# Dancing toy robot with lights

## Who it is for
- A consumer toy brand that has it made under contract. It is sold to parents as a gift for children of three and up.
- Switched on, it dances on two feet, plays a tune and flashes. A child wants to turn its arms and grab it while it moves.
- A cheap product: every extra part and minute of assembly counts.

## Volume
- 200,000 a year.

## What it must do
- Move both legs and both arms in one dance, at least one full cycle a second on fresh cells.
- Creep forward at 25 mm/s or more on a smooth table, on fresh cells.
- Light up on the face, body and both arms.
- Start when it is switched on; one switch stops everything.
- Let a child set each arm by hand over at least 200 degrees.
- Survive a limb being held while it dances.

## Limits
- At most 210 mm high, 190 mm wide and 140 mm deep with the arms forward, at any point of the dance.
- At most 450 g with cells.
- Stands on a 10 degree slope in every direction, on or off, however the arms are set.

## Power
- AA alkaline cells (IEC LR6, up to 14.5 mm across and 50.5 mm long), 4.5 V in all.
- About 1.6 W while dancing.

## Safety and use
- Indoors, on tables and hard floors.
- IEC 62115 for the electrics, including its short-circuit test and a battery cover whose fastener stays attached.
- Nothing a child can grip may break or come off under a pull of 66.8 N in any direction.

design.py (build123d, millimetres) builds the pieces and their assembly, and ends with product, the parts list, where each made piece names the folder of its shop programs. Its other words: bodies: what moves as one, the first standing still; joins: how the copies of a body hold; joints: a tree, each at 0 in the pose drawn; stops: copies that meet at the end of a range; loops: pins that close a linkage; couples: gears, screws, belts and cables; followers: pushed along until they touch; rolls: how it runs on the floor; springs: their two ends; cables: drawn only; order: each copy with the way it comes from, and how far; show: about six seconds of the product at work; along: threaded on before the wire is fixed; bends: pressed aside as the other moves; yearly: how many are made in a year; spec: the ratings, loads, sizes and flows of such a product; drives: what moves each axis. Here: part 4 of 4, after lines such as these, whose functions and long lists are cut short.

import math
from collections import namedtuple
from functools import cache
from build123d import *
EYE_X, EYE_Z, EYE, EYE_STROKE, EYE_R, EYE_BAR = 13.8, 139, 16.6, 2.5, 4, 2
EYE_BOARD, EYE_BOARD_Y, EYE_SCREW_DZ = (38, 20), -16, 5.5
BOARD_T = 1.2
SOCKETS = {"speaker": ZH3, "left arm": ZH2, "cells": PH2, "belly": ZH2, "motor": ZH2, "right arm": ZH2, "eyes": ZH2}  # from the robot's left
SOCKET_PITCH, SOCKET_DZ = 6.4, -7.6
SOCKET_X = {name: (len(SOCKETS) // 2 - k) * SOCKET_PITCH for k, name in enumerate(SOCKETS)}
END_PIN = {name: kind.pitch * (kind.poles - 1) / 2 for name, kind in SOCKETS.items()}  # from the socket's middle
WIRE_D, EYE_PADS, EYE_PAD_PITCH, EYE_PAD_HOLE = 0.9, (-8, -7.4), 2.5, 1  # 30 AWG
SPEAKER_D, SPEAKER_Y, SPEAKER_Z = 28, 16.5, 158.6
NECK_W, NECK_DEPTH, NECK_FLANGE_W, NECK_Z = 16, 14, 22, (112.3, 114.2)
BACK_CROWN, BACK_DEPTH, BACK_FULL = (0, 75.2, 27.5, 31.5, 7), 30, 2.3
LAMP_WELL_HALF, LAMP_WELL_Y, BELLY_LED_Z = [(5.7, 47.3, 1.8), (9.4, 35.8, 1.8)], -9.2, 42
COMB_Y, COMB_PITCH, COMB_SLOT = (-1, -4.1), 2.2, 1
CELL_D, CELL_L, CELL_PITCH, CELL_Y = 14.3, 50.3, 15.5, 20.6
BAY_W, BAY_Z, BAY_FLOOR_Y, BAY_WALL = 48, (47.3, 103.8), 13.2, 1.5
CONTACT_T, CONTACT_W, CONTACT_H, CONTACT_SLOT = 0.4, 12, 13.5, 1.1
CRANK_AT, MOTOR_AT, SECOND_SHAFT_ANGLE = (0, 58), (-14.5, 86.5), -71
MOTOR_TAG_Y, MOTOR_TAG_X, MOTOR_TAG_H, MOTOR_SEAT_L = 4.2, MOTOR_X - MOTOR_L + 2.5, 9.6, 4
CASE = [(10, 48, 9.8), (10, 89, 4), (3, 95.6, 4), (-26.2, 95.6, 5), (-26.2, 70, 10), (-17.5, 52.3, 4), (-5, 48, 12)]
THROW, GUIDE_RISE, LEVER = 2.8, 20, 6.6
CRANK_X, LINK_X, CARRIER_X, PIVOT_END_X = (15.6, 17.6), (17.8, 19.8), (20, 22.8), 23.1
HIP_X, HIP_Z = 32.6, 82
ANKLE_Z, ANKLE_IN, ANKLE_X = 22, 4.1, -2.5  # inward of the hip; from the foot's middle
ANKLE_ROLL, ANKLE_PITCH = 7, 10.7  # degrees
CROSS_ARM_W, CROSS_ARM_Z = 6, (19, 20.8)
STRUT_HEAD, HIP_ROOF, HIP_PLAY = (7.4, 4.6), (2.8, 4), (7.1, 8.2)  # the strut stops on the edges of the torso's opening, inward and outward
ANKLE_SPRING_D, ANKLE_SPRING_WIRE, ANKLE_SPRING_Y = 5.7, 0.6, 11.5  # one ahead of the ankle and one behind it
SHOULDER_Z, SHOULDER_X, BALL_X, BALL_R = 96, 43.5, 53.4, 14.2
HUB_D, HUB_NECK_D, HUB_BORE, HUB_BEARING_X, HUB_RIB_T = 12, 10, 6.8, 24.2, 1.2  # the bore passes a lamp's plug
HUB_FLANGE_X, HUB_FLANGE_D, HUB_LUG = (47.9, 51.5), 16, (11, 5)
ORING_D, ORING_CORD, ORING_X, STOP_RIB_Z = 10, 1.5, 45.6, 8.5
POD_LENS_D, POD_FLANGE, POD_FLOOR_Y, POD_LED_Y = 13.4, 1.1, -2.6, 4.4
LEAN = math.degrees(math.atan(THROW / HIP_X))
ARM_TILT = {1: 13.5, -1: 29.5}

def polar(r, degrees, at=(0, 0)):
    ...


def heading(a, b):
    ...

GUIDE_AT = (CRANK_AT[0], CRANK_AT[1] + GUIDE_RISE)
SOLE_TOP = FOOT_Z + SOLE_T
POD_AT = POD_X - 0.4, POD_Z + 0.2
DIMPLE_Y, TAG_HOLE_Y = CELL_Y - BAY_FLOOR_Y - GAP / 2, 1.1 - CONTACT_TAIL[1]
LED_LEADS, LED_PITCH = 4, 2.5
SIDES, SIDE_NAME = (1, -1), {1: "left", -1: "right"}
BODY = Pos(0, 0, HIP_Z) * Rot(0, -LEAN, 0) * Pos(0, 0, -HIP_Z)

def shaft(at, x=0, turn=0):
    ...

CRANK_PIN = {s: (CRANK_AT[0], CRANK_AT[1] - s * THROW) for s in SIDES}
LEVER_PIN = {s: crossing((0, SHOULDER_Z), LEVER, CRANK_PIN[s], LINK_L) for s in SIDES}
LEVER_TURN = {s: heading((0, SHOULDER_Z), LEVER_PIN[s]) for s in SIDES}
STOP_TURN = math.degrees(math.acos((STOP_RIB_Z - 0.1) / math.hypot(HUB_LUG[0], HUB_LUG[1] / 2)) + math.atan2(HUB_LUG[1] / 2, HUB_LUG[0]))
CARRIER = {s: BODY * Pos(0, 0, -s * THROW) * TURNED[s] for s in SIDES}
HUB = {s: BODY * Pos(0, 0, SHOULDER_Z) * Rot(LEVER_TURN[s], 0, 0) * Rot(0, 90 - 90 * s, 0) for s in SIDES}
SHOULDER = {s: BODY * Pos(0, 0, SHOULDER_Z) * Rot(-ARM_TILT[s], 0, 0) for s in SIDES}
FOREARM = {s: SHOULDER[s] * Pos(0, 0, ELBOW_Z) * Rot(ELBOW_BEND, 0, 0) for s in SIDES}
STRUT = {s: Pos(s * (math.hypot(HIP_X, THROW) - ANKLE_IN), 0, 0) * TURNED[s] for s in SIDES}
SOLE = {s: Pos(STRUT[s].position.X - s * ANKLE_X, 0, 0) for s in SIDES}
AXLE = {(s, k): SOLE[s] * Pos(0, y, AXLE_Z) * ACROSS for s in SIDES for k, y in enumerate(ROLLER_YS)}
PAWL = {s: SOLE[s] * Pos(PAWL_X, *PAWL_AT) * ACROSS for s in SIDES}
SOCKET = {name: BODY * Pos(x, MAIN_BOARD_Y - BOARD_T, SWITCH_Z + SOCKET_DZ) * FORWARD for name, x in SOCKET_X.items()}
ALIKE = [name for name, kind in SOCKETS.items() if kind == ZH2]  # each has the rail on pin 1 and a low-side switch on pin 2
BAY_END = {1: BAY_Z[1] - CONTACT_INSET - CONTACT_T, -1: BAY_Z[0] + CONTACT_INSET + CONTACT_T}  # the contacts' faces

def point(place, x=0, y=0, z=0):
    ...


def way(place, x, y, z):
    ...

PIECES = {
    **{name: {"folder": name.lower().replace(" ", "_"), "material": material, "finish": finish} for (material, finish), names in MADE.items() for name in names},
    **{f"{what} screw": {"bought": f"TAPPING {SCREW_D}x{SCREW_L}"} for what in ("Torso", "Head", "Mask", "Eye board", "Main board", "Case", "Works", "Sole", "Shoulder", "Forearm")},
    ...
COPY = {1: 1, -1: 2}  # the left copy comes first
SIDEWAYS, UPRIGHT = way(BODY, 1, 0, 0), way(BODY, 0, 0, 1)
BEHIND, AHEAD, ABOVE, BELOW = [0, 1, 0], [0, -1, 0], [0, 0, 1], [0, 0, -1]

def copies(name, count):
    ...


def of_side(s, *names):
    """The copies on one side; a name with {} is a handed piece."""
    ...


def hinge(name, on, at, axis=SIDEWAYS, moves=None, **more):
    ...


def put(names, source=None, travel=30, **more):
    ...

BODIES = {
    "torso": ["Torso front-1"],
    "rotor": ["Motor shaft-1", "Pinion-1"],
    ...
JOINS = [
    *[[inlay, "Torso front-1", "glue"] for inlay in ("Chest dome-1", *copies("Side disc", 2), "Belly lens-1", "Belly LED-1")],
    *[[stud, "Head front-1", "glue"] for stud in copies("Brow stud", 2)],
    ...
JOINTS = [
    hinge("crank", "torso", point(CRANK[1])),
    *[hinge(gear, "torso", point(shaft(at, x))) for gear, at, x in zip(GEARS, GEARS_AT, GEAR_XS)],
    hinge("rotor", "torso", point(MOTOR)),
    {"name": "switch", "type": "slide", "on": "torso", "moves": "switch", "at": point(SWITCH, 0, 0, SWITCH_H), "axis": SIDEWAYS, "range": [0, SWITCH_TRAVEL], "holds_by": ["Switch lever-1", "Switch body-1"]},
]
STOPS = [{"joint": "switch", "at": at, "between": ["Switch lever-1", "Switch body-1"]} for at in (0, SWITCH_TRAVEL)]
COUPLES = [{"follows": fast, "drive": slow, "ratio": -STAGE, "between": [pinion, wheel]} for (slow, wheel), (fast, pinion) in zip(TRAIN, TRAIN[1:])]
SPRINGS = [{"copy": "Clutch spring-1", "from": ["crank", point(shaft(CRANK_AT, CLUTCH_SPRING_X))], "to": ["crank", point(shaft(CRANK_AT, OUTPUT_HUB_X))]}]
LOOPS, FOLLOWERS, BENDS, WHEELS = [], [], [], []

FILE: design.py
for s, side in SIDE_NAME.items():
    front_axle, rear_axle = f"Axle-{COPY[s]}", f"Axle-{COPY[s] + 2}"
    ankle_springs = copies("Ankle spring", 2 * COPY[s])[-2:]
    BODIES |= {
        f"{side} leg": of_side(s, "Leg carrier", "Hip pin"),
        f"{side} strut": of_side(s, "Strut"),
        f"{side} ankle": of_side(s, "Ankle cross", "Ankle pad", "Ankle pin"),
        f"{side} foot": [*of_side(s, "Foot shell {}", "Sole"), *ankle_springs, *copies("Sole screw", 2 * COPY[s])[-2:]],
        f"{side} front roller": [*of_side(s, "Ratchet roller", "Tyre"), front_axle],
        f"{side} rear roller": [*of_side(s, "Roller"), rear_axle],
        f"{side} pawl": of_side(s, "Pawl"),
        f"{side} link": of_side(s, "Arm link"),
        f"{side} shoulder": of_side(s, "Shoulder hub", "Lever screw", "Friction ring"),
        f"{side} arm": of_side(s, "Shoulder front {}", "Shoulder rear {}", "Shoulder screw", "Pod lens", "Pod LED", "Elbow", "Forearm top {}", "Forearm bottom {}", "Fist {}", "Arm disc", "Forearm screw"),
    }
    JOINS += [
        [*of_side(s, "Hip pin", "Leg carrier"), "press"],
        [*of_side(s, "Ankle pin", "Ankle cross"), "press"],
        [*of_side(s, "Tyre", "Ratchet roller"), "press"],  # stretched on
        [front_axle, *of_side(s, "Ratchet roller"), "press"],
        [rear_axle, *of_side(s, "Roller"), "press"],
        [*of_side(s, "Pod LED", "Shoulder rear {}"), "glue"],
    ]
    raised = ARM_TILT[s] + LEVER_TURN[s]
    arm_range = [round(STOP_TURN - 90 - raised, 1), round(270 - STOP_TURN - raised, 1)]
    hip_range = sorted(round(k * s * play - LEAN, 1) for k, play in zip((1, -1), HIP_PLAY))
    stretched = {} if s > 0 else {"left hip": round(-2 * LEAN, 1), "crank": 180}  # the hip has its whole range when the leg is long
    JOINTS += [
        # The leg rides on the crank pin and slides on the guide post: it swings 8 degrees each way and lifts 5.6
        hinge(f"{side} leg", "crank", point(shaft(CRANK_PIN[s], s * CARRIER_X[0]))),
        # The hip is free: the floor keeps the foot flat, and the pad in the ankle keeps the strut upright on it
        hinge(f"{side} hip", f"{side} leg", point(CARRIER[s], HIP_X, 0, HIP_Z), BEHIND, f"{side} strut", range=hip_range, after=stretched, holds_by="load"),
        hinge(f"{side} ankle roll", f"{side} strut", point(STRUT[s], 0, 0, ANKLE_Z), BEHIND, f"{side} ankle", range=[-ANKLE_ROLL, ANKLE_ROLL]),
        # The foot pitches against the leg's swing, so it stays on its rollers. The springs of both feet right the torso
        # with 0.9 N m a radian, against the 0.22 of its weight
        hinge(f"{side} ankle pitch", f"{side} ankle", point(STRUT[s], 0, 0, ANKLE_Z), [1, 0, 0], f"{side} foot", range=[-ANKLE_PITCH, ANKLE_PITCH]),
        hinge(f"{side} front roller", f"{side} foot", point(AXLE[s, 0]), [1, 0, 0]),
        hinge(f"{side} rear roller", f"{side} foot", point(AXLE[s, 1]), [1, 0, 0]),
        hinge(f"{side} pawl", f"{side} foot", point(PAWL[s]), [1, 0, 0], range=[-37, 1]),  # from its keeper in the shell to the root of a tooth
        # The link rocks the shoulder hub 25 degrees each way; the arm is set on the hub by hand
        hinge(f"{side} link", "crank", point(shaft(CRANK_PIN[s], s * LINK_X[0]))),
        hinge(f"{side} shoulder", "torso", point(HUB[s], HUB_BEARING_X)),
        hinge(f"{side} arm", f"{side} shoulder", point(HUB[s], ORING_X), way(BODY, -1, 0, 0), range=arm_range, holds_by=of_side(s, "Friction ring", "Shoulder front {}")),
    ]
    LOOPS += [
        {"between": [f"{side} leg", "torso"], "type": "slot", "at": point(shaft(GUIDE_AT, s * CARRIER_X[0])), "axis": SIDEWAYS, "along": UPRIGHT},
        {"between": [f"{side} link", f"{side} shoulder"], "at": point(shaft(LEVER_PIN[s], s * LINK_X[0])), "axis": SIDEWAYS},
    ]
    STOPS += [{"joint": f"{side} arm", "at": at, "between": of_side(s, "Shoulder hub", half)} for at, half in zip(arm_range, ("Shoulder front {}", "Shoulder rear {}"))]
    STOPS += [{"joint": f"{side} hip", "at": at, "between": [*of_side(s, "Strut"), "Torso front-1"]} for at in hip_range]
    STOPS += [{"joint": f"{side} ankle {name}", "at": k * play, "between": of_side(s, "Strut", "Foot shell {}")} for name, play in (("pitch", ANKLE_PITCH), ("roll", ANKLE_ROLL)) for k in (-1, 1)]
    FOLLOWERS.append({"joint": f"{side} pawl", "between": of_side(s, "Pawl", "Ratchet roller"), "toward": 1})
    WHEELS += [[f"{side} front roller", *of_side(s, "Tyre")], [f"{side} rear roller", *of_side(s, "Roller")]]
    SPRINGS += [{"copy": copy, "from": [f"{side} foot", point(SOLE[s], 0, y, SOLE_TOP)], "to": [f"{side} ankle", point(SOLE[s], 0, y, CROSS_ARM_Z[0])]} for copy, y in zip(ankle_springs, (-ANKLE_SPRING_Y, ANKLE_SPRING_Y))]
    BENDS.append(of_side(s, "Ankle pad", "Strut"))


def lead(socket, pole, route, arm=()):
    """One wire from its plug (pole 1 is plus) along a route of (x, y, z, way) in the torso, and on into an arm."""
    start = ["torso", point(SOCKET[socket], -pole * END_PIN[socket], 0, SOCKETS[socket].plugged), AHEAD]
    through = [start, *[["torso", point(BODY, *at), way(BODY, *to)] for *at, to in route], *arm]
    return {"d": WIRE_D, "finish": "red plastic" if pole > 0 else "black plastic", "through": through}


def down_the_neck(socket, pole):
    """Each pair lies in its own slot of the comb, in the order of the sockets."""
    x, lane, y = SOCKET_X[socket] - pole * END_PIN[socket], SOCKET_X[socket] / SOCKET_PITCH * COMB_PITCH, COMB_Y[1] + 1 - pole / 2
    return [((x + lane) / 2, y + 4.5, 121 + pole / 2, (lane - x, -7, -5)), (lane, y, NECK_Z[1] + 0.6, BELOW), (lane, y, 109, BELOW)]


def arm_lead(s, pole):
    side, dy, dx = SIDE_NAME[s], pole * 0.55, pole * LED_PITCH / 2
    route = [*down_the_neck(f"{side} arm", pole), (s * 11, dy - 2, 103.8, (s, -0.1, -0.2)), (s * 16, dy - 2, 99.5, (s * 0.4, 0.2, -1)), (s * 21, dy, SHOULDER_Z, (s, 0, 0)), (s * 30, dy, SHOULDER_Z, (s, 0, 0))]
    inside = [(HUB_FLANGE_X[1], dy, 0.4, (1, 0, 0.2)), (55, 0.8 + dy, 3.4, (1, 0.2, 0.7)), (60.5, 1.4 + dy, 7.4, (1, 0, 1)), (65.4, 1.6 + dy, 12.4, (1, 0.4, 0.9)), (POD_AT[0] + dx, POD_LED_Y + 2.6, POD_AT[1] - 0.5, (0, 0.2, 1))]
    return lead(f"{side} arm", pole, route, [[f"{side} arm", point(SHOULDER[s], s * x, y, z), way(SHOULDER[s], s * i, j, k)] for x, y, z, (i, j, k) in inside])


def motor_lead(pole):
    y, z = MOTOR_AT[0] - pole * MOTOR_TAG_Y, MOTOR_AT[1] + MOTOR_TAG_H
    over_the_boss = [(-5, -6 - pole / 2, 105.4, (-0.8, -1, -0.3)), (-11.6, y + 2.4, 103.2, (-1, -0.7, -0.3))]
    return lead("motor", pole, [*down_the_neck("motor", pole), *over_the_boss, (MOTOR_TAG_X - 0.7, y, z + 2.6, BELOW), (MOTOR_TAG_X - 0.5, y, z, BELOW)])


def behind_the_case(x):
    y = (CASE[0][0] + BAY_FLOOR_Y - BAY_WALL) / 2
    return [(x, 7, 99.5, (0, 0.7, -1)), (x, y, 90, BELOW), (x, y, 54, BELOW)]


TAG_Y = BAY_FLOOR_Y + TAG_HOLE_Y
# One rail, 4.5 V from the three cells, 0.35 A at work and 0.7 A with the motor stalled. The slide switch is the stop: it cuts
# the rail ahead of a 1 A resettable fuse. On the main board the controller switches the motor (0.4 A) by a MOSFET with a
# flyback diode, and the speaker (0.17 A), the eyes (2 x 15 mA) and the three lamps (3 x 20 mA) by a transistor each.
# Each load has a red and a black wire, soldered at the load and on a keyed plug at the board. The cells' plug and the speaker's
# fit only their own sockets. Ribs at the ends of the bay keep a reversed
# cell off its contact, and a MOSFET guards the board as well. A rib parts the bare tails of the two lower contacts, which
# lie ahead of the fuse. There are no brakes, encoders or sensors.
CABLES = [
    lead("cells", 1, [*down_the_neck("cells", 1), (7, 1, 105.4, (1, 0.7, -0.2)), (CELL_PITCH, TAG_Y, BAY_END[1] + CONTACT_T + WIRE_D / 2, (1, 0.1, -0.1))]),
    lead("cells", -1, [*down_the_neck("cells", -1), *behind_the_case(2.6), (-3, 7.5, 46.8, (-1, -0.5, -0.2)), (-CELL_PITCH, TAG_Y, BAY_END[-1] - CONTACT_T - WIRE_D / 2, (-1, 0, 0))]),
    *[lead("belly", pole, [*down_the_neck("belly", pole), *behind_the_case(-pole * 0.5), (-pole, 5.5, 44, (0, -1, -0.5)), (-pole * LED_PITCH / 2, LAMP_WELL_Y + 2.4 + LED_LEADS, BELLY_LED_Z, AHEAD)]) for pole in (1, -1)],
    *[motor_lead(pole) for pole in (1, -1)],
    *[arm_lead(s, pole) for s in SIDES for pole in (1, -1)],
    *[lead("eyes", pole, [(-13 - pole, -3, 127, (0.4, -1, 0.35)), (EYE_PADS[0] - pole * EYE_PAD_PITCH / 2, EYE_BOARD_Y + BOARD_T, EYE_Z + EYE_PADS[1], AHEAD)]) for pole in (1, -1)],
    *[lead("speaker", pole, [(16 - pole, 3, 130, (-0.4, 0, 1)), (6 - pole, 5, 144, (-0.7, 0.4, 0.8)), (-pole * 1.3, SPEAKER_Y - 3.9, SPEAKER_Z - 8.9, (0, 1, 0.3))]) for pole in (1, -1)],
]


def group(name, *steps):
    return {"group": name, "steps": list(steps)}


def side_groups(s):
    """The hub, the foot with its strut, and the two halves of an arm are built aside."""
    side, one = SIDE_NAME[s], lambda name: of_side(s, name)
    inward, up, back = way(BODY, -s, 0, 0), way(FOREARM[s], 0, 0, 1), way(SHOULDER[s], 0, 1, 0)
    return [
        # The friction ring is stretched over the hub's flange
        group(f"{side} hub", put(one("Shoulder hub")), put(one("Friction ring"), in_place="opened"), put(one("Arm link"), inward), put(one("Lever screw"), inward)),
        group(f"{side} front roller", put(one("Ratchet roller")), put(f"Axle-{COPY[s]}", [1, 0, 0]), put(one("Tyre"), [1, 0, 0])),
        group(f"{side} rear roller", put(one("Roller")), put(f"Axle-{COPY[s] + 2}", [1, 0, 0])),
        group(f"{side} sole", put(one("Sole")), put(copies("Ankle spring", 2 * COPY[s])[-2:], ABOVE), put(f"@{side} front roller", ABOVE), put(f"@{side} rear roller", ABOVE), put(one("Pawl"), ABOVE)),
        group(
            f"{side} leg",
            put(one("Ankle cross")),
            *[put(one(name), ABOVE) for name in ("Ankle pad", "Strut")],
            put(one("Ankle pin"), BEHIND),
            put(one("Foot shell {}"), path=[[0, 0, 13], [2.4 * s, 0, 10], [0, 0, 60]]),
            put(f"@{side} sole", BELOW),
            put(copies("Sole screw", 2 * COPY[s])[-2:], BELOW),
        ),
        group(
            f"{side} forearm",
            put(one("Forearm bottom {}")),
            *[put(one(name), up) for name in ("Elbow", "Fist {}", "Arm disc", "Forearm top {}")],
            put(one("Forearm screw"), way(FOREARM[s], 0, 0, -1)),
        ),
        group(f"{side} arm front", put(one("Shoulder front {}")), put(f"@{side} forearm", path=[way(SHOULDER[s], 0, 6, 0), way(SHOULDER[s], 0, 0, -30)]), put(one("Pod lens"), back)),
        group(f"{side} arm rear", put(one("Shoulder rear {}")), put(one("Pod LED"), way(SHOULDER[s], 0, -1, 0))),
    ]


def on_the_cranks(s):
    out, under_the_hub = way(BODY, s, 0, 0), [way(BODY, 4 * s, 0, 0), way(BODY, 0, 0, -40)]
    return [put(of_side(s, "Crank"), out), put(f"@{SIDE_NAME[s]} hub", out), put(of_side(s, "Leg carrier"), path=under_the_hub), *[put(name, out) for name in of_side(s, "Crank screw", "Guide screw")]]


def limbs(s):
    """They go on while the back is open: the lamp's plug is pushed through the hub, and its wires are laid in the comb."""
    side, back = SIDE_NAME[s], way(SHOULDER[s], 0, 1, 0)
    leg = [put(f"@{side} leg", BELOW, 55), put(of_side(s, "Hip pin"), BEHIND)]
    return [*leg, put(f"@{side} arm front", way(SHOULDER[s], 0, -1, 0), 40), put(f"@{side} arm rear", back, 40), put(of_side(s, "Shoulder screw"), back)]


LEFTWARD, RIGHTWARD = SIDEWAYS, way(BODY, -1, 0, 0)
ORDER = [
    group("motor", put(["Motor-1", "Motor shaft-1"]), put("Pinion-1", LEFTWARD)),
    group("clutch", put("Crankshaft-1"), *[put(name, RIGHTWARD) for name in ("Clutch disc-1", "Output gear-1", "Clutch spring-1", "Clutch washer-1")], put("Clutch clip-1", AHEAD, 10)),
    *side_groups(1),
    *side_groups(-1),
    group("back", put("Torso rear-1"), put([*copies("Link contact", 2), *copies("End contact", 2), *copies("Cell spring", 3)], BEHIND)),
    group("eye lamps", put("Eye board-1"), put(copies("Eye LED", 2), AHEAD)),
    group("eyes", put("Eye mask-1"), *[put(name, BEHIND) for name in ("Eye lens-1", "@eye lamps", copies("Eye board screw", 2))]),
    group("face", put("Head front-1"), *[put(name, BEHIND, 40) for name in (copies("Brow stud", 2), "Visor rim-1", "Visor-1", "@eyes", copies("Mask screw", 2))]),
    # The plugs come crimped on their wires and go in just before the head is closed
    group(
        "controller",
        put("Main board-1"),
        put(["Switch body-1", "Switch lever-1"], BEHIND),
        *[put([f"{what} socket-1", f"{what} plug-1"], AHEAD) for what in ("Supply", "Speaker")],
        *[put([f"Socket-{k + 1}", f"Plug-{k + 1}"], AHEAD) for k in range(len(ALIKE))],
    ),
    group(
        "works",
        put("Gear case-1"),
        *[put(name, LEFTWARD, 45) for name in (copies("Gear pin", 3), "@motor", "@clutch", *copies("Compound gear", 3)[::-1], "Gear cover-1", copies("Case screw", 3))],
        *on_the_cranks(1),
        *on_the_cranks(-1),
    ),
    # The chest lies in a nest, open side up; the gripper carries the works by a fork under both hubs
    group(
        "body",
        put("Torso front-1"),
        *[put(name, BEHIND, 45) for name in ("Chest dome-1", copies("Side disc", 2), "Belly LED-1")],
        put("Belly lens-1", AHEAD),
        put("@works", BEHIND, 70),
        put("Works screw-1", BEHIND),
        *limbs(1),
        *limbs(-1),
        put("@back", BEHIND, 70),
        put(copies("Torso screw", 3), BEHIND, 45),
    ),
    # The head's rear lies in a nest too, so band and ear cups rest in their notches until the face closes over them
    put("Head rear-1"),
    *[put(name, AHEAD, 40) for name in ("Speaker-1", "Switch slider-1", "@controller", copies("Main board screw", 2))],
    put("Headband-1", UPRIGHT, 50),
    put(copies("Ear cup", 2), AHEAD),
    put("@body", AHEAD, 70),
    put("@face", AHEAD, 50),
    put(copies("Head screw", 4), BEHIND, 45),
    put(copies("AA cell", 3), BEHIND),
    put("Battery door-1", way(BODY, 0, 0.35, -1), 5, turn={"at": point(BODY, 0, BACK_DEPTH, BAY_Z[1]), "axis": SIDEWAYS, "angle": 15}),
    put("Door screw-1", BEHIND),
]
CRANK_SPEED = 400  # degrees a second: the motor's 5400 rpm at 4.5 V and the dance's 0.015 N m, over 81
STRIDE = 14.4  # to half a turn: the ratchets bite in turn, about 32 mm a second
BEAT = 45


def dance_step(k):
    """The legs swing and change length, the ankles keep the feet flat, and the hips swing over as the body leans the other way."""
    move = {"crank": BEAT * k, "roll": round(STRIDE * BEAT * k / 180, 1)}
    for s, side in SIDE_NAME.items():
        down, back = polar(s * THROW, BEAT * k)
        move[f"{side} ankle pitch"] = round(-heading((0, 0), (GUIDE_RISE + down, back)), 1)
        move[f"{side} hip"] = round(polar(LEAN, BEAT * k)[0] - LEAN, 1)
    return {"move": move, "seconds": BEAT / CRANK_SPEED, "steady": True}


product = {
    "name": "Dancing toy robot with lights",
    "yearly": 200000,
    "pieces": PIECES,
    "bodies": BODIES,
    "joins": JOINS,
    "joints": JOINTS,
    "stops": STOPS,
    "loops": LOOPS,
    "couples": COUPLES,
    "followers": FOLLOWERS,
    "bends": BENDS,
    "springs": SPRINGS,
    "rolls": {"along": AHEAD, "wheels": WHEELS},
    # The motor gives 0.75 mN m at half speed; 81 to 1 at 60 per cent make the rated torque, and the greased clutch slips at the peak
    "drives": [{"joint": "crank", "by": ["Motor-1", "Motor shaft-1"], "rated": 0.035, "peak": 0.055, "speed": CRANK_SPEED}],
    "cables": CABLES,
    "order": ORDER,
    "show": [
        {"light": True, "seconds": 0.4},
        *[dance_step(k) for k in range(1, 17)],
        {"move": {"left arm": 130, "right arm": 40}, "seconds": 1},
        *[dance_step(k) for k in range(17, 33)],
        {"move": {"left arm": 0, "right arm": 0}, "seconds": 1},
    ],
    "spec": {"size": [168, None, 189], "grams": 295, "volts": 4.5, "watts": 1.6},
}
